## Background
A server maker builds 1U machines around the LGA4189 processor socket. The chassis fans move all the air, so the processor needs a passive 1U heatsink with no fan of its own. Technicians fit it with the processor clipped beneath in its carrier, and take it off again in service.

## Goals
- Carry 205 W. Air enters one end at up to 35 °C and may warm by 15 K. Keep the processor lid below 85 °C and the pressure drop below 250 Pa.
- Fit and remove with a T30 driver and fingers, with no loose parts.
- Engage the socket's four anti-tip catches by finger, at 10 N or less each. A stud must not be tightened before its catch is engaged.
- Let a worn stud fastening be replaced singly by hand.
- Show which way round it goes.

## Constraints
- 20,000 a year.
- Room: 80 mm across the air, 116 mm along it, 26 mm above the lid with the baffle on. The baffle is shaped to the finished heatsink and sends all the air through it.
- Mass: 300 g at most.
- Studs: four, M4 x 0.7, on 57.6 x 97.5 mm; 1.36 N m at most.
- Clamp load: 1,300 N in all, without yielding. Lid contact at least 70 x 47 mm, flat within 0.1 mm.
- Catches: one by each stud, 44 mm apart across each end, starting 6 mm beyond the stud. Undersides 3 mm below the lid's top; cleared by moving 3.5 mm outboard. Each may pull with 40 N if the heatsink tips.
- Carrier clips: more than 30 mm from the long centreline, the base stays within 55.5 mm of the cross centreline. Its front left and rear right corners are cut off, 6 mm across by 4 mm along.
- Moulded plastics to UL 94 V-0.
- The maker is a mid-sized cooling-hardware firm with moulding, machining, presswork, casting, furnaces, and wire and tube forming in house or nearby, plus the trade's usual suppliers of profiles, finishes, thermal parts, print and fasteners.

## Design

**Air sets the fins**

At 205 W and a 15 K rise, the air needed is 205 / (1.2 x 15) = 11.4 l/s. The studs take the four corners, so the first question is how to fill the rest. Fins that all stop short of the studs, 80 mm long, would be simple. But the middle is free from end to end, and running 22 fins there to the full 113 mm adds 22 x 33 x 20.2 x 2 = 29,000 mm², about 15% of the final area. So I use three banks: a long one of 22 fins in the middle and a short one of 14 on each side.

The fins are 20.2 mm high and 0.3 mm thick at 1.45 mm pitch. The block is 71.35 mm wide, so the air meets it at 11,400 / (71.35 x 20.2) = 7.9 m/s. I estimate 200 Pa, still to be tested. A 1.2 mm pitch would narrow the gaps from 1.15 to 0.9 mm, and since laminar loss rises with the inverse square of the gap, the drop would pass 300 Pa.

The area is 0.19 m². At roughly 90 W/m²K and 75% fin efficiency, the fins run 205 / (90 x 0.19 x 0.75) = 16 K above the air. Copper fins would gain a couple of kelvin, but the 32 cm³ of fin metal would weigh about 200 g more and break the 300 g limit. Aluminium 1050 it is.

Skiving the fins from one block would save a solder joint, but it leaves their tops open and the corners to be cut away. A progressive die can instead fold flanges at the top and foot of the fins and zip the stack together. The flanges set the pitch and close the channels, and the feet give a broad face to solder.

**Getting heat out from the middle**

The chip under the lid is smaller than the lid, so heat must spread sideways. Moving 20 W over 30 mm through solid copper of 21.6 mm² would cost 20 x 0.03 / (390 x 21.6e-6), over 70 K. Three bought 6 mm heat pipes, flattened to 3 mm, each have that same section and do it with a small drop. I expect each to carry about 20 W.

Their direction matters. A pipe laid across the base, to reach the outermost fins, would leave only 1.3 mm of metal beneath it in the side strips that the studs pull on. Laid along the air, the pipes leave a full-thickness strip at least 10 mm wide down each side, between the studs. One pipe is straight. The other two bend outward by 35° at each end, to reach under the short fins.

Below them lies a copper contact plate, 54 x 72 x 1.6 mm. Its length covers the 70 mm contact and its width covers the bent pipes. The pipe seats break through into its recess, so the pipes are soldered to the plate below and to the fin feet above, with 0.1 mm for solder above and below.

**A base that four studs pull on**

Each stud pulls with 1,300 / 4 = 325 N. The base is 4.5 mm aluminium 6063-T6 with a rib along each side, 1.9 mm wide and 3.8 mm high. On the 11.8 mm strip beside the recess, the rib raises the bending stiffness from about 90 to 208 mm⁴. A flat plate would need to be about a third thicker there, which would come out of fin height. A constant section with ribs suits an extrusion, sawn and then milled from both sides. Nickel plating lets solder wet it. I estimate about 40 MPa in the soldered stack and less than 0.05 mm of bow at the contact face, both to be tested.

**Nuts that float but stay**

I buy the socket maker's own PEEK nut, since it already suits the stud, the T30 driver and the torque. Its collar bears on the base over about 36 mm², so 325 N gives 9 MPa.

A retaining ring could hold the nut, but replacing one would need a tool. Instead a nylon holder at each corner has two spring fingers with barbs. The nut turns freely, floats 3.8 mm and should snap out by hand. Passing the collar bends each finger 0.35 mm, a strain of 1.5 x 0.75 x 0.35 / 5.3² = 1.4%, so the nylon is an unfilled V-0 grade.

**One wire per catch**

A nylon hook is possible, but 40 N at its tip, 5.5 mm from its support, is 220 N mm. At 40 MPa that takes a round section 3.8 mm thick, and the handle would still need a spring. A 1.5 mm stainless spring wire sees 220 / 0.331 = 665 MPa, which hard-drawn 301, strong to over 1,500 MPa, bears, and the same wire forms hook, pivot, handle and spring.

The pivot lies in a tunnel between holder and base. The wire swings 24°, from two posts on the holder to the side of a notch in the base, and the hook moves 10.15 x sin 24° = 4.1 mm. Unlocked, the handle lies 1.9 mm from the nut's axis and bars the driver. Locked, it leaves room for an 11 mm shank. The loop is bent 5° past its fit, so its front arm presses on a ridge about 1 mm high and snaps to either side.

When a catch pulls, the front of the pivot bears on the base and its rear pushes up on the tunnel roof with just under 30 N. Two heat-staked pegs hold the holder down.

**Order of making**

Contact plate, pipes and fin banks are soldered to the base in one fixture with tin-bismuth, at about 170 °C. Only when cold is the copper face fly-cut, which removes the bow left by soldering. It stands 0.3 mm proud, so the cutter stays off the base. The plastic comes after the furnace: each wire is clipped into its holder from below, the four sets are staked on, and the nuts snap in from above. The label goes on the fin tops, with one corner cut to mark the way round, and the grease is printed last.

**Against the brief**

- Lid below 85 °C: to be tested; I estimate 73 °C.
- Below 250 Pa: to be tested; I estimate 200 Pa.
- Room: met. It is 78 mm wide (limit 80), 113.9 mm long over the hooks (116), and 25.25 mm above the lid (26) with label and uncompressed grease. An unlocked handle stands 28.5 mm high, so the latches must be locked before the baffle goes on.
- Mass: met, about 250 g against 300: fins 86, base 75, contact plate 55, pipes and small parts 33.
- 1,300 N and flatness under load: to be tested.
- Contact area: met, 72 x 54 mm against 70 x 47.
- Studs, T30 and 1.36 N m: met by the socket's own nut and 5 mm holes, with the driver set to that torque.
- Catches: 4.1 mm of movement against 3.5, met. Holding 40 N: to be tested; the wire bears it on the working above, but the staked joint is unproven.
- Finger force up to 10 N: to be tested; I estimate 3 N to unlock and 4.6 N to lock.
- No tightening before latching: met; the handle blocks the recess until the hook is within 1.6 mm of home, and only 3.5 mm clears the catch.
- No loose parts: met; barbs hold the nuts, and staked holders the wires.
- Single nut replaced by hand: to be tested; I estimate 8 to 12 N to pull it out.
- Carrier clips: met; the base corners end at 55.3 mm and two are cut.
- Way round: met by the label.
- V-0: met by PEEK; the nylon grade's listing must still be checked at the fingers' 0.75 mm.
- 20,000 a year: met; extrusion, presswork, moulding and wire bending all suit about 80 a working day.

Some weak spots stay open. Scatter in bend and friction could bring the unlocking force down to about 1.6 N; if trials confirm it, the loop needs more overbend. The arm snaps over only near the end of its travel, so the handle must be pushed right home. A lifted nut can lean up to 12°; if it then misses its stud, the holder must guide it higher. Holders and wires are staked for good, so a broken one cannot be replaced in service: the buyer must be asked, and a no means screws for pegs.

design.py (build123d, millimetres) builds the pieces and their assembly, and ends with product, the parts list, where each made piece names the folder of its shop programs. Its other words: bodies: what moves as one, the first standing still; joins: how the copies of a body hold; joints: a tree, each at 0 in the pose drawn; holds_by: the pair that keeps a setting, or hand, or load; flexible: thin and springy; stops: copies that meet at the end of a range; order: each copy with the way it comes from, and how far; show: about six seconds of the product at work; stands: false if it is held, hung or bolted down; mounted: what a wall, door or bench holds; set: formed after fitting; part_of: the larger machine; limbs: a latch, tab or flap that bends as part of its piece; yearly: how many are made in a year; spec: the ratings, loads, sizes and flows of such a product; turn: leaves its place by turning; tools: tool points with their payload.

FILE: design.py
"""1U passive CPU heatsink for socket LGA4189: x across the fins, y along the air, z up."""
from math import asin, atan2, cos, degrees, hypot, radians, sin, tan

from build123d import *


# Socket LGA4189
STUD_X, STUD_Y = 57.6 / 2, 97.5 / 2
STUD_D, STUD_PITCH, STUD_HOLE = 4, 0.7, 5  # M4 studs of the bolster plate
STUD_FUNNEL = 6.4  # finds the stud
WATTS, AIR_RISE, CLAMP_LOAD = 205, 15, 1300

# Base frame
LENGTH, WIDTH, BASE = 113, 78, 4.5
RIB_W, RIB_TOP, RIB_R = 1.9, 8.3, 0.8
NOTCH_IN, NOTCH_OUT, NOTCH_DEPTH, NOTCH_R = 17, 25, 5, 1.7  # for the wires' legs
STEP_X, STEP, STEP_RUN = 28.1, 1.2, 0.7  # the corners are set back for the processor carrier's clips
KEY_X, KEY_Y = 6, 4  # two opposite corners are cut off for the carrier
PEG_HOLE, POCKET_D, POCKET_DEPTH = 2.15, 5, 2.2
OUTER_PEG = (5.3, -2.8)  # from the stud: outward, and toward the fins
INNER_PEG = (-4.6, 4.6)

# Contact plate, grease and heat pipes
PLATE_W, PLATE_L, PLATE_T, PLATE_R = 54, 72, 1.6, 5  # covers the LGA4189 processor's lid; its face is fly-cut after soldering
GREASE_W, GREASE_L, GREASE_T = 47, 70, 0.1
PIPE_W, PIPE_T, PIPE_EDGE, PIPE_L = 7.7, 3, 1.3, 80  # 6 mm pipe, flattened; it lies along the frame, which stays whole from nut to nut
PIPE_X, PIPE_MID, PIPE_R, PIPE_ANGLE, PIPE_END = 11, 14, 18, 35, 15.5  # the outer pipes curve out under the short fins
SOLDER_FILM, SOLDER_GAP = 0.1, 0.2  # above and below a pipe; beside pipes and plate
RUN_OUT, ARM_GAP = 2, 0.6  # room in a seat for a pipe's sealed tips, and beside its bent arms

# Fins and label
FIN_T, FIN_PITCH, FIN_H, FIN_R = 0.3, 1.45, 20.2, 2
SEAM = 0.2
LONG_FINS, SHORT_FINS, SHORT_L = 22, 14, 80
LOCK_ROWS, LOCK_W, RELIEF_W, RELIEF_DEPTH = (30.5, 48), 3, 0.4, 0.9  # zipper locks: rows from the middle, a tab, and the notch on each side of it
DOVETAIL_NECK, DOVETAIL_HEAD, DOVETAIL_REACH, DOVETAIL_PLAY = 1.3, 1.9, 0.8, 0.06  # the tab's tip is caught in the next fin
LABEL_W, LABEL_L, LABEL_T, LABEL_R = 66.5, 53.5, 0.15, 1
PIN_1 = 4  # one corner of the label is cut off, to show the way round

# Nut: the LGA4189 socket's own
NUT_D, NUT_H, NUT_EDGE = 8.2, 15.5, 0.25
COLLAR_D, COLLAR_H = 9.2, 2.1
THREAD_MOUTH = 5.4  # leads the stud in
TORX_A, TORX_B, TORX_FLUTE, TORX_TIP = 5.6, 4.05, 1.2, 0.4  # ISO 10664 size 30 (T30)
TORX_DEPTH, TORX_MOUTH = 4.5, 6.4

# Anti-tilt wire: y from the stud toward the fins, z from the pivot
WIRE_D, BEND_R, HANDLE_R = 1.5, 2.25, 5.5
PIVOT_X = -7  # from the stud
HANDLE, LEAN = 22.6, 53
FRONT_ARM, FRONT_TOP, REAR_ARM, TAIL_TIP, TAIL_Z = -6, -7.8, 7.15, -3.1, 2.3
HOOK_Z, HOOK_TIP, HEEL, KNEE, ELBOW = -10.15, -8.2, -2.2, (-7.5, -2.8), -3.45  # goes under the LGA4189 bolster plate's catch
PINCH = 5  # degrees that the loop is bent past its fit, so that its front arm presses on the detent

# Nut holder, about the stud: x outward, y toward the fins
DRAFT, PLAY, NUT_PLAY, ROOT_R = 0.6, 0.2, 0.12, 0.3
SILL, FOOT, LOW, EAVES, TALL = 1, 1.9, 5.4, 5.7, 8  # heights
WALL, RIM_R = 1.1, 6.2
FOOT_X, FOOT_FRONT, FOOT_CUT, FOOT_R, NOSE, NOSE_X = 7.4, -5.5, (2, 1.4), 3, -7.5, -5.2
MOUTH = (-0.3, 3.6)  # only a sill crosses here, in front of the collar
POST = (-3.4, -1)  # its slope stops the locked handle's front arm
REAR_POST_X, BACK = -4.6, 7.9  # a second post stops the rear arm
THRUST_TOP, REAR_RELIEF = 3.9, 0.3  # the rear arm rubs only on a pad near the pivot
LOW_WALL = (-50, 38)  # degrees round the stud: start and arc
HOOD_X = -9.8  # one hood runs over the pivot from arm to arm, and bears the wire's pinch
FRONT_ROOM = (-8.9, -5.6, -2.7, 4.85)  # under the hood, for tail and leg: from x, to x, back to y, up to z
REAR_ROOM = (-7.85, -5.6, 5.2, 3.3)  # for the bend of the rear arm
FINGER_ANGLES, FINGER_W, FINGER_T, FINGER_ROOT, FINGER_SLIT = (25, 168), 3.4, 0.75, 0.8, 0.8  # two spring fingers
FINGER_POCKETS = (6.5, 7.25)  # how far each pocket reaches from the stud
FINGER_BEND = 6  # degrees, until the tall wall stops the outer finger, or the housing the nut
GUARD_R, GUARD = 6.3, (30, 80)
BARB_R, BARB_ARC, BARB_RAMP, LEAD_IN = 4.25, 36, 30, 0.5  # barbs guide the nut's body and catch its collar; a worn nut is pulled out, or lifted and tipped inward
FLOAT = 3.8  # the stud may lift the nut so far, and the handle still passes over it
DETENT_AT, DETENT_L, DETENT, DETENT_FLANK, CREST_R = 4.2, 1.4, 1.1, 35, 0.5  # a ridge: along the front arm from its tail, length, height, slope
PEG_D, HEAD_D, HEAD_TIP, HEAD_H = 2, 3.4, 1.5, 1.8  # heat staked under the frame

SEAT_DEPTH = PIPE_T + 2 * SOLDER_FILM
RECESS = BASE - SEAT_DEPTH
FINS_W = (LONG_FINS + 2 * SHORT_FINS - 1) * FIN_PITCH + FIN_T
AIR_FLOW = WATTS / (1.2 * AIR_RISE)  # l/s
BORE_R = COLLAR_D / 2 + NUT_PLAY
SLOPE = TALL * tan(radians(DRAFT))
FINGER_BACK = BORE_R + SLOPE + FINGER_T
SLOT = WIRE_D + PLAY
PIVOT_Z = SLOT / 2  # the frame shuts the tunnel, and carries the pivot when the hook is pulled
HANDLE_X, HANDLE_Z = HANDLE * cos(radians(LEAN)), HANDLE * sin(radians(LEAN))
SLOT_IN, SLOT_OUT = PIVOT_X - SLOT / 2, PIVOT_X + SLOT / 2
FRONT_CHEEK, REAR_CHEEK = FRONT_ARM + WIRE_D / 2, REAR_ARM - WIRE_D / 2
NOTCH_GAP, LEG_DROP = NOTCH_OUT - STUD_X - PIVOT_X, BASE + PIVOT_Z
SWING = degrees(atan2(NOTCH_GAP, LEG_DROP) - asin(WIRE_D / 2 / hypot(NOTCH_GAP, LEG_DROP)))  # until the leg meets the frame
BARB_Z, LAND_TOP = COLLAR_H + FLOAT, TALL - LEAD_IN
UNDERSIDE = WIRE_D / 2 - HOOK_Z - LEG_DROP
TOP = UNDERSIDE + BASE
CORNERS = [(1, -1), (-1, 1), (-1, -1), (1, 1)]  # two right-hand sets, then two left-hand
PIPES = [(False, Rot(Z=90)), (True, Pos(X=-PIPE_X) * Rot(Z=90)), (True, Pos(X=PIPE_X) * Rot(Z=-90))]  # bent or not, and where


def rounded(corners):
    """A face through (x, y, radius) corners."""
    with BuildSketch() as sketch:
        Polygon(*[corner[:2] for corner in corners], align=None)
        for x, y, r in corners:
            if r:
                fillet(sketch.vertices().sort_by_distance((x, y, 0))[0], r)
    face = sketch.face()
    return face if face.normal_at().Z > 0 else -face


def at_corners(x, y):
    """A point of the holder, at each of the frame's corners."""
    return [(sx * (STUD_X + x), sy * (STUD_Y - y)) for sx, sy in CORNERS]


def frame_section(web=BASE):
    """The extruded section: a plate with a rib along each side."""
    half = [(WIDTH / 2, 0, 0), (WIDTH / 2, RIB_TOP, RIB_R), (WIDTH / 2 - RIB_W, RIB_TOP, RIB_R), (WIDTH / 2 - RIB_W, web, 0)]
    return rounded(half + [(-x, z, r) for x, z, r in reversed(half)])


def frame_end():
    """Corners of the front end from left to right, each with its radius."""
    end, back, deep = -LENGTH / 2, STEP - LENGTH / 2, NOTCH_DEPTH - LENGTH / 2
    right = [(NOTCH_IN, end, 0), (NOTCH_IN, deep, NOTCH_R), (NOTCH_OUT, deep, NOTCH_R), (NOTCH_OUT, end, 0),
             (STEP_X, end, 0), (STEP_X + STEP_RUN, back, NOTCH_R)]
    key = [(-WIDTH / 2, back + KEY_Y, 0), (KEY_X - WIDTH / 2, back, 0)]
    return key + [(-x, y, r) for x, y, r in reversed(right)] + right + [(WIDTH / 2, back, 0)]


def frame_outline():
    """The rear end is the front end, turned."""
    return rounded(frame_end() + [(-x, -y, r) for x, y, r in frame_end()])


def plate_recess():
    with BuildSketch() as recess:
        RectangleRounded(PLATE_W + 2 * SOLDER_GAP, PLATE_L + 2 * SOLDER_GAP, PLATE_R + SOLDER_GAP)
    return recess.face()


def peg_pockets():
    """Room for staking the pegs; the outer pockets run out at the frame's ends."""
    with BuildSketch() as pockets:
        with Locations(*at_corners(OUTER_PEG[0], OUTER_PEG[1] - POCKET_D / 2)):
            SlotCenterToCenter(POCKET_D, POCKET_D, rotation=90)
        with Locations(*at_corners(*INNER_PEG)):
            Circle(POCKET_D / 2)
    return pockets.sketch


def pipe_route(bent, extra=0):
    """The middle line of a heat pipe, between the centres of its round ends."""
    with BuildLine() as route:
        if bent:
            reach = PIPE_R * tan(radians(PIPE_ANGLE / 2))
            knee = Vector(PIPE_MID / 2 + reach, 0)
            tip = knee + Vector(reach + PIPE_END + extra, 0).rotate(Axis.Z, PIPE_ANGLE)
            FilletPolyline((-tip.X, tip.Y), -knee, knee, tip, radius=PIPE_R)
        else:
            Line(((PIPE_W - PIPE_L) / 2 - extra, 0), ((PIPE_L - PIPE_W) / 2 + extra, 0))
    return route.wire()


def pipe_seats():
    """Middle line and width of each seat, and of the wider stretches round the bent arms."""
    routes = [pipe_route(bent, RUN_OUT).moved(place) for bent, place in PIPES]
    arms = [Wire([route.order_edges()[end]]) for route in routes[1:] for end in (0, -1)]
    return [(route, PIPE_W + 2 * SOLDER_GAP) for route in routes] + [(arm, PIPE_W + 2 * ARM_GAP) for arm in arms]


def make_base_frame():
    with BuildPart() as frame:
        extrude(Plane.XZ * frame_section(), LENGTH / 2, both=True)
        extrude(frame_outline(), RIB_TOP, mode=Mode.INTERSECT)
        with BuildSketch(Plane.XY.offset(BASE)):
            for route, width in pipe_seats():
                SlotArc(route, width)
        extrude(amount=-SEAT_DEPTH, mode=Mode.SUBTRACT)
        extrude(plate_recess(), RECESS, mode=Mode.SUBTRACT)
        extrude(peg_pockets(), POCKET_DEPTH, mode=Mode.SUBTRACT)
        with Locations(*[Pos(stud) * Rot(X=180) for stud in at_corners(0, 0)]):
            CounterSinkHole(STUD_HOLE / 2, STUD_FUNNEL / 2, counter_sink_angle=90)
        with Locations(*at_corners(*OUTER_PEG), *at_corners(*INNER_PEG)):
            Hole(PEG_HOLE / 2)
    return frame.part


def make_contact_plate():
    with BuildPart() as plate:
        with BuildSketch():
            RectangleRounded(PLATE_W, PLATE_L, PLATE_R)
        extrude(amount=PLATE_T)
    return plate.part


def make_grease():
    with BuildPart() as grease:
        with BuildSketch():
            Rectangle(GREASE_W, GREASE_L)
        extrude(amount=GREASE_T)
    return grease.part


def make_heat_pipe(bent):
    with BuildPart() as pipe:
        with BuildSketch():
            SlotArc(pipe_route(bent), PIPE_W)
        extrude(amount=PIPE_T)
        fillet(pipe.edges().filter_by(Plane.XY), PIPE_EDGE)
    return pipe.part


def lock_rows(length):
    return sorted(side * y for y in LOCK_ROWS if y < length / 2 for side in (-1, 1))


def top_flanges(length):
    """From and to, for each stretch of a fin's top flange; only the locks' notches break it."""
    tab, notch = LOCK_W / 2, LOCK_W / 2 + RELIEF_W
    ends = [FIN_R - length / 2, *[row + y for row in lock_rows(length) for y in (-notch, -tab, tab, notch)], length / 2 - FIN_R]
    return list(zip(ends[::2], ends[1::2]))


def fin_outline(length):
    """Corners of one fin, each with its radius."""
    notch = [(0, 0), (0, RELIEF_DEPTH), (RELIEF_W, RELIEF_DEPTH), (RELIEF_W, 0)]
    notches = [(start - y, FIN_H - z, 0) for start, _ in top_flanges(length)[:0:-1] for y, z in notch]
    return [(-length / 2, 0, 0), (length / 2, 0, 0), (length / 2, FIN_H, FIN_R), *notches, (-length / 2, FIN_H, FIN_R)]


def dovetail(play):
    """The tip of a lock's tab; with play, its window in the next fin."""
    neck, head, reach = DOVETAIL_NECK / 2 + play, DOVETAIL_HEAD / 2 + play, DOVETAIL_REACH + play
    with BuildPart() as tip:
        with BuildSketch():
            Polygon((0, -neck), (reach, -head), (reach, head), (0, neck), align=None)
        extrude(amount=FIN_T)
    return tip.part


def make_fin_bank(length, count, last_flanged):
    with BuildPart() as first:
        extrude(Plane.YZ * rounded(fin_outline(length)), FIN_T)
        with BuildSketch(Plane.YZ):
            Rectangle(length, FIN_T, align=(Align.CENTER, Align.MIN))  # the soldering foot
            for start, end in top_flanges(length):
                with Locations((start, FIN_H)):
                    Rectangle(end - start, FIN_T, align=(Align.MIN, Align.MAX))
        extrude(amount=FIN_PITCH)
        with BuildSketch(Plane.XZ):
            Polygon((0, FIN_H), (0, FIN_H - SEAM), (SEAM, FIN_H), align=None)
        extrude(amount=length / 2 - FIN_R, both=True, mode=Mode.SUBTRACT)
    window, tip = dovetail(DOVETAIL_PLAY), dovetail(0)
    with BuildPart() as fin:  # each further fin holds the tabs of the one before, in its top flange and in its foot
        add(first.part)
        with Locations(*[(0, row, z) for row in lock_rows(length) for z in (0, FIN_H - FIN_T)]):
            add(window, mode=Mode.SUBTRACT)
            add(tip)
    last = fin.part if last_flanged else split(fin.part, Plane.YZ.offset(FIN_T), Keep.BOTTOM)
    with BuildPart() as bank:
        add([Pos(X=n * FIN_PITCH) * one for n, one in enumerate([first.part, *[fin.part] * (count - 2), last])], clean=False)
    return bank.part


def make_long_fin_bank():
    return make_fin_bank(LENGTH, LONG_FINS, last_flanged=False)


def make_short_fin_bank():
    return make_fin_bank(SHORT_L, SHORT_FINS, last_flanged=True)


def label_outline():
    x, y = LABEL_W / 2, LABEL_L / 2
    return [(*corner, LABEL_R) for corner in ((-x, -y), (x, -y), (x, y - PIN_1), (x - PIN_1, y), (-x, y))]


def make_label():
    with BuildPart() as label:
        extrude(rounded(label_outline()), LABEL_T)
    return label.part


def make_nut():
    with BuildPart() as nut:
        with BuildSketch():
            Circle(COLLAR_D / 2)
        extrude(amount=COLLAR_H)
        chamfer(nut.edges().sort_by(Axis.Z)[0], NUT_EDGE)
        with BuildSketch():
            Circle(NUT_D / 2)
        extrude(amount=NUT_H)
        fillet(nut.edges().sort_by(Axis.Z)[-1], NUT_EDGE)
        with BuildSketch(Plane.XY.offset(NUT_H)) as torx:
            Circle(TORX_A / 2)
            with PolarLocations(TORX_B / 2 + TORX_FLUTE, 6):
                Circle(TORX_FLUTE, mode=Mode.SUBTRACT)
            fillet(torx.vertices(), TORX_TIP)
        extrude(amount=-TORX_DEPTH, mode=Mode.SUBTRACT)
        with Locations((0, 0, NUT_H)):
            CounterSinkHole(STUD_D / 2, TORX_MOUTH / 2, counter_sink_angle=120)
        with Locations(Rot(X=180)):
            CounterSinkHole(STUD_D / 2, THREAD_MOUTH / 2, counter_sink_angle=90)
    return nut.part


def wire_corners(hand):
    """Corners of the wire's middle line from hook to tail, and the radius of each bend."""
    x, z = hand * HANDLE_X, HANDLE_Z
    leg = [(0, HOOK_TIP, HOOK_Z), (0, HEEL, HOOK_Z), (0, *KNEE), (0, ELBOW, 0)]
    loop = [(0, REAR_ARM, 0), (x, REAR_ARM, z), (x, FRONT_TOP, z), (0, FRONT_ARM, TAIL_Z), (0, TAIL_TIP, TAIL_Z)]
    return leg + loop, [BEND_R] * 5 + [HANDLE_R, BEND_R]


def make_wire(hand):
    corners, radii = wire_corners(hand)
    with BuildPart() as wire:
        with BuildLine() as path:
            FilletPolyline(*corners, radius=radii)
        with BuildSketch(Plane(corners[0], z_dir=(0, 1, 0))):
            Circle(WIRE_D / 2)
        sweep(path=path.wire())
    return wire.part


def arc_of(profile, start, arc):
    """An (r, z) profile, revolved through part of a turn round the stud."""
    with BuildPart() as part:
        with BuildSketch(Plane.XZ.rotated((0, 0, start))):
            Polygon(*profile, align=None)
        revolve(axis=Axis.Z, revolution_arc=arc)
    return part.part


def sector(inside, outside, height, start, arc):
    """A curved wall round the stud, with draft."""
    with BuildPart() as wall:
        with BuildSketch():
            with BuildLine():
                outer, inner = (CenterArc((0, 0), r, start, arc) for r in (outside, inside))
                for end in (0, 1):
                    Line(outer @ end, inner @ end)
            make_face()
        extrude(amount=height, taper=DRAFT)
    return wall.part


def detent():
    """It lies along the wire's front arm, midway between locked and unlocked; the arm presses on one flank or the other."""
    arm = Pos(PIVOT_X, FRONT_CHEEK, PIVOT_Z) * Rot(Y=-SWING / 2) * Pos(Z=TAIL_Z) * Rot(Y=degrees(atan2(HANDLE_X, HANDLE_Z - TAIL_Z)))
    half = DETENT / tan(radians(DETENT_FLANK))
    section = rounded([(-half, PLAY, 0), (-half, 0, 0), (0, -DETENT, CREST_R), (half, 0, 0), (half, PLAY, 0)])
    with BuildPart() as ridge:
        extrude(arm * Pos(Z=DETENT_AT) * section, DETENT_L)
    return ridge.part


def holder_rooms():
    """The nut's bore with a flat at each finger, the pivot's tunnel and the rooms at its ends; all are open downward."""
    with BuildPart() as rooms:
        with BuildSketch():
            Circle(BORE_R + SLOPE)
            for angle in FINGER_ANGLES:
                Rectangle(BORE_R + SLOPE, FINGER_W + 2 * PLAY, rotation=angle, align=(Align.MIN, Align.CENTER))
        extrude(amount=TALL, taper=DRAFT)
        tunnel = (SLOT_IN, SLOT_OUT, FRONT_CHEEK, SLOT)
        for (x0, x1, y, height), end in ((tunnel, REAR_CHEEK), (FRONT_ROOM, FRONT_CHEEK - PLAY), (REAR_ROOM, REAR_CHEEK + PLAY)):
            with BuildSketch():
                with Locations((x0, min(y, end))):
                    Rectangle(x1 - x0, abs(end - y), align=Align.MIN)
            extrude(amount=height, taper=DRAFT)
    return rooms.part


def handed(shape, hand):
    """A holder's own x runs through its outer finger; the left holder is the mirror image of the right."""
    with BuildPart() as turned:
        add(shape, rotation=(0, 0, -FINGER_ANGLES[0]))
    return turned.part if hand > 0 else mirror(turned.part, Plane.YZ)

def make_holder(hand, staked=True):
    back, ridge = REAR_CHEEK - REAR_RELIEF, detent().bounding_box()
    with BuildPart() as holder:
        # housing between the wire's two arms, with hood and posts
        with BuildSketch():
            Polygon((HOOD_X, FRONT_CHEEK), (POST[0], FRONT_CHEEK), (POST[0], NOSE), (POST[1], NOSE), (POST[1], -RIM_R), (MOUTH[0], -RIM_R),
                    (MOUTH[0], 0), (POST[1], 0), (POST[1], BACK), (REAR_POST_X, BACK), (REAR_POST_X, back), (HOOD_X, back), align=None)
        extrude(amount=TALL, taper=DRAFT)
        # foot and sill; the foot has a window under the detent
        with BuildSketch():
            add(rounded([(NOSE_X, NOSE, 0), (MOUTH[0], NOSE, 0), (MOUTH[0], 0, 0), (MOUTH[1], 0, 0), (MOUTH[1], FOOT_FRONT, 0),
                         (FOOT_X - FOOT_CUT[0], FOOT_FRONT, 0), (FOOT_X, FOOT_FRONT + FOOT_CUT[1], 0), (FOOT_X, BACK, FOOT_R),
                         (REAR_POST_X, BACK, 0), (REAR_POST_X, 0, 0), (NOSE_X, 0, 0)]))
            with Locations((POST[0], FRONT_CHEEK)):
                Rectangle(POST[0] - NOSE_X, FRONT_CHEEK - ridge.min.Y + PLAY / 2, align=Align.MAX, mode=Mode.SUBTRACT)
        extrude(amount=FOOT)
        with BuildSketch():
            Circle(BORE_R + WALL)
        extrude(amount=SILL)
        fillet([holder.edges().sort_by_distance((x, -BORE_R / 2, SILL))[0] for x in MOUTH], ROOT_R)
        add(sector(BARB_R, RIM_R, LOW, *LOW_WALL))
        # each finger stands free in a pocket
        for angle, reach in zip(FINGER_ANGLES, FINGER_POCKETS):
            root = Plane.XY.offset(FINGER_ROOT).rotated((0, 0, angle))
            with BuildSketch(root):
                Rectangle(reach, FINGER_W + 2 * FINGER_SLIT, align=(Align.MIN, Align.CENTER))
            extrude(amount=TALL, taper=-DRAFT, mode=Mode.SUBTRACT)
            with BuildSketch(root):
                with Locations((FINGER_BACK, 0)):
                    Rectangle(FINGER_T + PLAY, FINGER_W, align=(Align.MAX, Align.CENTER))
            extrude(amount=TALL - FINGER_ROOT, taper=DRAFT)
            fillet(holder.edges().sort_by_distance(root.from_local_coords((FINGER_BACK, 0)))[0], ROOT_R)
        add(sector(GUARD_R, GUARD_R + WALL, TALL, *GUARD))
        # the posts slope under the arms
        for y, root, way in ((FRONT_CHEEK + SLOPE, TAIL_Z, 1), (back - SLOPE, 0, -1)):
            with BuildSketch(Plane((PIVOT_X, y, PIVOT_Z + root), x_dir=(HANDLE_X, 0, HANDLE_Z - root), z_dir=(0, -1, 0))):
                with Locations((0, -WIRE_D / 2)):
                    Rectangle(HANDLE, TALL, align=Align.MIN)
            extrude(amount=way * TALL, mode=Mode.SUBTRACT)
        # detent, roof, and the pad that the rear arm rubs on
        add(detent())
        with BuildSketch(Plane.XZ):
            Polygon((HOOD_X, EAVES), (SLOT_OUT, TALL), (0, TALL), (0, 2 * TALL), (HOOD_X, 2 * TALL), align=None)
        extrude(amount=BACK, both=True, mode=Mode.SUBTRACT)
        with BuildSketch():
            with Locations((SLOT_IN - WALL, REAR_CHEEK)):
                Rectangle(REAR_POST_X - SLOT_IN + WALL + PLAY, WALL, align=(Align.MIN, Align.MAX))
        extrude(amount=THRUST_TOP, taper=DRAFT)
        # bore, and a barb on each finger
        add(holder_rooms(), mode=Mode.SUBTRACT)
        deep, ramp = BORE_R + FINGER_T / 2, tan(radians(BARB_RAMP))
        for angle in FINGER_ANGLES:
            add(arc_of([(deep, BARB_Z - (deep - COLLAR_D / 2) * ramp), (deep, TALL), (COLLAR_D / 2, TALL), (BARB_R, LAND_TOP),
                        (BARB_R, BARB_Z + (COLLAR_D / 2 - BARB_R) * ramp)], angle - BARB_ARC / 2, BARB_ARC))
        # pegs: as moulded, they are longer by what their heads take
        grip, spare = BASE - POCKET_DEPTH, HEAD_H * (HEAD_D**2 + HEAD_D * HEAD_TIP + HEAD_TIP**2) / 3 / PEG_D**2
        with BuildSketch(-Plane.XY):
            with Locations(*[(x, -y) for x, y in (OUTER_PEG, INNER_PEG)]):
                Circle(PEG_D / 2)
        extrude(amount=grip if staked else grip + spare, taper=DRAFT)
        if staked:
            with Locations(*[(*peg, -grip) for peg in (OUTER_PEG, INNER_PEG)]):
                Cone(HEAD_TIP / 2, HEAD_D / 2, HEAD_H, align=(Align.CENTER, Align.CENTER, Align.MAX))
    return handed(holder.part, hand)


if __name__ == "__main__":
    studs = [Pos(sx * STUD_X, sy * STUD_Y, TOP) * Rot(Z=90 + 90 * sy) for sx, sy in CORNERS]
    long_half = ((LONG_FINS - 1) * FIN_PITCH + FIN_T) / 2
    bent_pipe, short_bank, nut = make_heat_pipe(bent=True), make_short_fin_bank(), make_nut()
    right_holder, left_holder, right_wire, left_wire = make_holder(1), make_holder(-1), make_wire(1), make_wire(-1)
    assembly = Compound(children=[
        Pos(Z=UNDERSIDE) * make_base_frame(),  # Base frame-1
        Pos(Z=UNDERSIDE + RECESS - PLATE_T) * make_contact_plate(),  # Contact plate-1
        Pos(Z=UNDERSIDE + RECESS - PLATE_T - GREASE_T) * make_grease(),  # Grease-1
        Pos(Z=TOP - SOLDER_FILM - PIPE_T) * PIPES[0][1] * make_heat_pipe(bent=False),  # Straight heat pipe-1
        *[Pos(Z=TOP - SOLDER_FILM - PIPE_T) * place * bent_pipe for bent, place in PIPES if bent],  # Bent heat pipe
        Pos(-long_half, 0, TOP) * make_long_fin_bank(),  # Long fin bank-1
        *[Rot(Z=turn) * Pos(-long_half - SHORT_FINS * FIN_PITCH, 0, TOP) * short_bank for turn in (0, 180)],  # Short fin bank
        Pos(Z=TOP + FIN_H) * make_label(),  # Label-1
        *[stud * Rot(Z=FINGER_ANGLES[0]) * right_holder for stud in studs[:2]],  # Right holder
        *[stud * Rot(Z=-FINGER_ANGLES[0]) * left_holder for stud in studs[2:]],  # Left holder
        *[stud * Pos(PIVOT_X, 0, PIVOT_Z) * right_wire for stud in studs[:2]],  # Right wire
        *[stud * Pos(-PIVOT_X, 0, PIVOT_Z) * left_wire for stud in studs[2:]],  # Left wire
        *[stud * nut for stud in studs],  # Nut
    ])

HOLDERS = ["Right holder-1", "Right holder-2", "Left holder-1", "Left holder-2"]
WIRES = ["Right wire-1", "Right wire-2", "Left wire-1", "Left wire-2"]
NUTS = ["Nut-1", "Nut-2", "Nut-3", "Nut-4"]
HEAT_PIPES = ["Straight heat pipe-1", "Bent heat pipe-1", "Bent heat pipe-2"]
BANKS = ["Long fin bank-1", "Short fin bank-1", "Short fin bank-2"]
LATCHES, CLAMPS, SETS = ([f"{name} {n}" for n in (1, 2, 3, 4)] for name in ("latch", "clamp", "corner set"))
PIVOTS = [{"at": [x, y, TOP + PIVOT_Z], "axis": [0, -sx, 0]} for (x, y), (sx, _) in zip(at_corners(PIVOT_X, 0), CORNERS)]


def unscrewed(clamps, lift):
    """Nuts that stand so far up their studs' threads."""
    return {f"{clamp}.{way}": value for clamp in clamps for way, value in (("slide", lift), ("turn", lift / STUD_PITCH * 360))}


def finger(n, side, angle):
    """One spring finger of a holder; it bends away from the stud."""
    (sx, sy), way = CORNERS[n], Vector(1, 0).rotate(Axis.Z, angle)
    plan = [Vector(r, t).rotate(Axis.Z, angle - FINGER_ANGLES[0]) for r in (BARB_R - LEAD_IN / 2, FINGER_BACK) for t in (-FINGER_W / 2, FINGER_W / 2)]
    xs, ys = zip(*[(-sx * sy * corner.X, corner.Y) for corner in plan])
    return {"name": f"{side} finger {n + 1}", "of": HOLDERS[n], "box": [[min(xs), min(ys), FOOT], [max(xs), max(ys), TALL + PLAY]],
            "at": [*at_corners(way.X * FINGER_BACK, way.Y * FINGER_BACK)[n], TOP + FOOT], "axis": [sy * way.Y, sx * way.X, 0], "range": [0, FINGER_BEND]}


product = {
    "name": "1U passive CPU heatsink, LGA4189",
    "yearly": 20000,
    "part_of": "1U server",
    "stands": False,
    "mounted": NUTS,  # the socket's studs hold them
    "pieces": {
        "Base frame": {"folder": "base_frame", "material": "aluminium 6063-T6", "finish": "nickel"},
        "Contact plate": {"folder": "contact_plate", "material": "copper", "finish": "copper"},
        "Grease": {"bought": "thermal grease patch 70 x 47 x 0.1", "material": "silicone", "finish": "grey plastic", "grams": 0.8},
        "Straight heat pipe": {"bought": "heat pipe 6 x 80, sintered wick, flattened to 3", "material": "copper", "finish": "copper", "grams": 7},
        "Bent heat pipe": {"bought": "heat pipe 6 x 75, sintered wick, bent R18, flattened to 3", "material": "copper", "finish": "copper", "grams": 6.5},
        "Long fin bank": {"folder": "long_fin_bank", "material": "aluminium 1050-H14", "finish": "nickel"},
        "Short fin bank": {"folder": "short_fin_bank", "material": "aluminium 1050-H14", "finish": "nickel"},
        "Label": {"folder": "label", "material": "PET", "finish": "white plastic"},
        "Right holder": {"folder": "right_holder", "material": "PA6 V0", "finish": "black plastic", "set": True},
        "Left holder": {"folder": "left_holder", "material": "PA6 V0", "finish": "black plastic", "set": True},
        "Right wire": {"folder": "right_wire", "material": "stainless spring steel 301", "finish": "stainless steel", "flexible": True},
        "Left wire": {"folder": "left_wire", "material": "stainless spring steel 301", "finish": "stainless steel", "flexible": True},
        "Nut": {"bought": "LGA4189 heatsink nut, PEEK, T30, M4", "material": "PEEK", "finish": "#c8aa78 plastic", "grams": 0.9,
                "threads": [{"male": False, "d": STUD_D, "pitch": STUD_PITCH, "from": [0, 0, 0], "to": [0, 0, NUT_H - TORX_DEPTH]}]},
    },
    "bodies": {"sink": ["Base frame-1"], **{copy: [copy] for copy in WIRES + NUTS}},
    "joins": [
        *[[copy, "Base frame-1", "solder"] for copy in ["Contact plate-1"] + HEAT_PIPES + BANKS],
        *[[pipe, other, "solder"] for pipe in HEAT_PIPES for other in ("Contact plate-1", BANKS[0])],
        *[[pipe, bank, "solder"] for pipe, bank in zip(HEAT_PIPES[1:], BANKS[1:])],
        *[[holder, "Base frame-1", "stake"] for holder in HOLDERS],
        *[["Label-1", bank, "glue"] for bank in BANKS],
        ["Grease-1", "Contact plate-1", "glue"],
    ],
    "joints": [
        *[{"name": latch, "type": "hinge", "on": "sink", "moves": wire, **pivot, "range": [0, SWING], "holds_by": [wire, holder]}
          for latch, wire, holder, pivot in zip(LATCHES, WIRES, HOLDERS, PIVOTS)],
        # off the board a nut turns and floats freely; on the socket's stud it runs as an M4 screw, and its thread holds it
        *[{"name": clamp, "type": "turn-slide", "on": "sink", "moves": nut, "at": [x, y, TOP], "axis": [0, 0, 1], "range": [0, FLOAT]}
          for clamp, nut, (x, y) in zip(CLAMPS, NUTS, at_corners(0, 0))],
    ],
    "stops": [
        *[{"joint": latch, "at": 0, "between": [wire, holder]} for latch, wire, holder in zip(LATCHES, WIRES, HOLDERS)],
        *[{"joint": latch, "at": SWING, "between": [wire, "Base frame-1"]} for latch, wire in zip(LATCHES, WIRES)],
        *[{"joint": f"{clamp}.slide", "at": 0, "between": [nut, "Base frame-1"]} for clamp, nut in zip(CLAMPS, NUTS)],
        *[{"joint": f"{clamp}.slide", "at": FLOAT, "between": [nut, f"outer finger {n}"]} for n, (clamp, nut) in enumerate(zip(CLAMPS, NUTS), 1)],
    ],
    "limbs": [finger(n, side, angle) for n in range(4) for side, angle in zip(("outer", "inner"), FINGER_ANGLES)],
    "order": [
        {"put": ["Base frame-1"]},
        {"put": ["Contact plate-1"], "from": [0, 0, -1], "travel": 10},
        {"put": HEAT_PIPES, "from": [0, 0, 1], "travel": 15},
        *[{"put": [bank], "from": [0, 0, 1], "travel": 30} for bank in BANKS],
        # the sink is soldered in a fixture that locates the banks, and fly-cut; then it is laid on the corner sets in the staking nest
        *[{"group": name, "steps": [{"put": [holder]},
                                    {"put": [wire], "turn": {**pivot, "angle": SWING}, "path": [[0, 0, -5], [-sx * 20, 0, 0]]}]}
          for name, holder, wire, pivot, (sx, _) in zip(SETS, HOLDERS, WIRES, PIVOTS, CORNERS)],
        *[{"put": [f"@{name}"], "from": [0, 0, 1], "travel": 35} for name in SETS],
        {"put": NUTS, "from": [0, 0, 1], "travel": 25},  # they snap in between the fingers, as a spare one does
        {"put": ["Label-1"], "from": [0, 0, 1], "travel": 10},
        {"put": ["Grease-1"], "from": [0, 0, -1], "travel": 10},
    ],
    "show": [
        {"move": unscrewed(CLAMPS, FLOAT), "seconds": 1.5},
        {"move": dict.fromkeys(LATCHES, SWING), "seconds": 1},
        {"move": dict.fromkeys(LATCHES, 0), "seconds": 1},
        {"move": unscrewed(CLAMPS[:2], 0), "seconds": 1.3},
        {"move": unscrewed(CLAMPS[2:], 0), "seconds": 1.3},
    ],
    "spec": {
        "size": [2 * (STUD_Y - HOOK_TIP), WIDTH, TOP + FIN_H + LABEL_T], "grams": 240, "watts": WATTS,
        "mates": [["Nut-1", "M4"], ["Base frame-1", "holes 57.6 x 97.5"]],  # socket LGA4189
        "swap": {"pull": [0, 0, 1], "grip": "Long fin bank-1", "release": "latch 1", "tools": True, "undo": NUTS},  # all four latches are opened
        # the server's baffle ducts all of this air through the fins, which takes about 200 Pa
        "air": {"in": [0, -1, 0], "watts": WATTS, "rise": AIR_RISE, "inlet": 35, "m_s": round(1000 * AIR_FLOW / (FINS_W * FIN_H), 1)},
        "loads": [{"on": "Contact plate-1", "newtons": CLAMP_LOAD, "way": [0, 0, 1]},
                  {"on": "Nut-1", "newtons": CLAMP_LOAD / 4, "way": [0, 0, -1]}],
    },
}
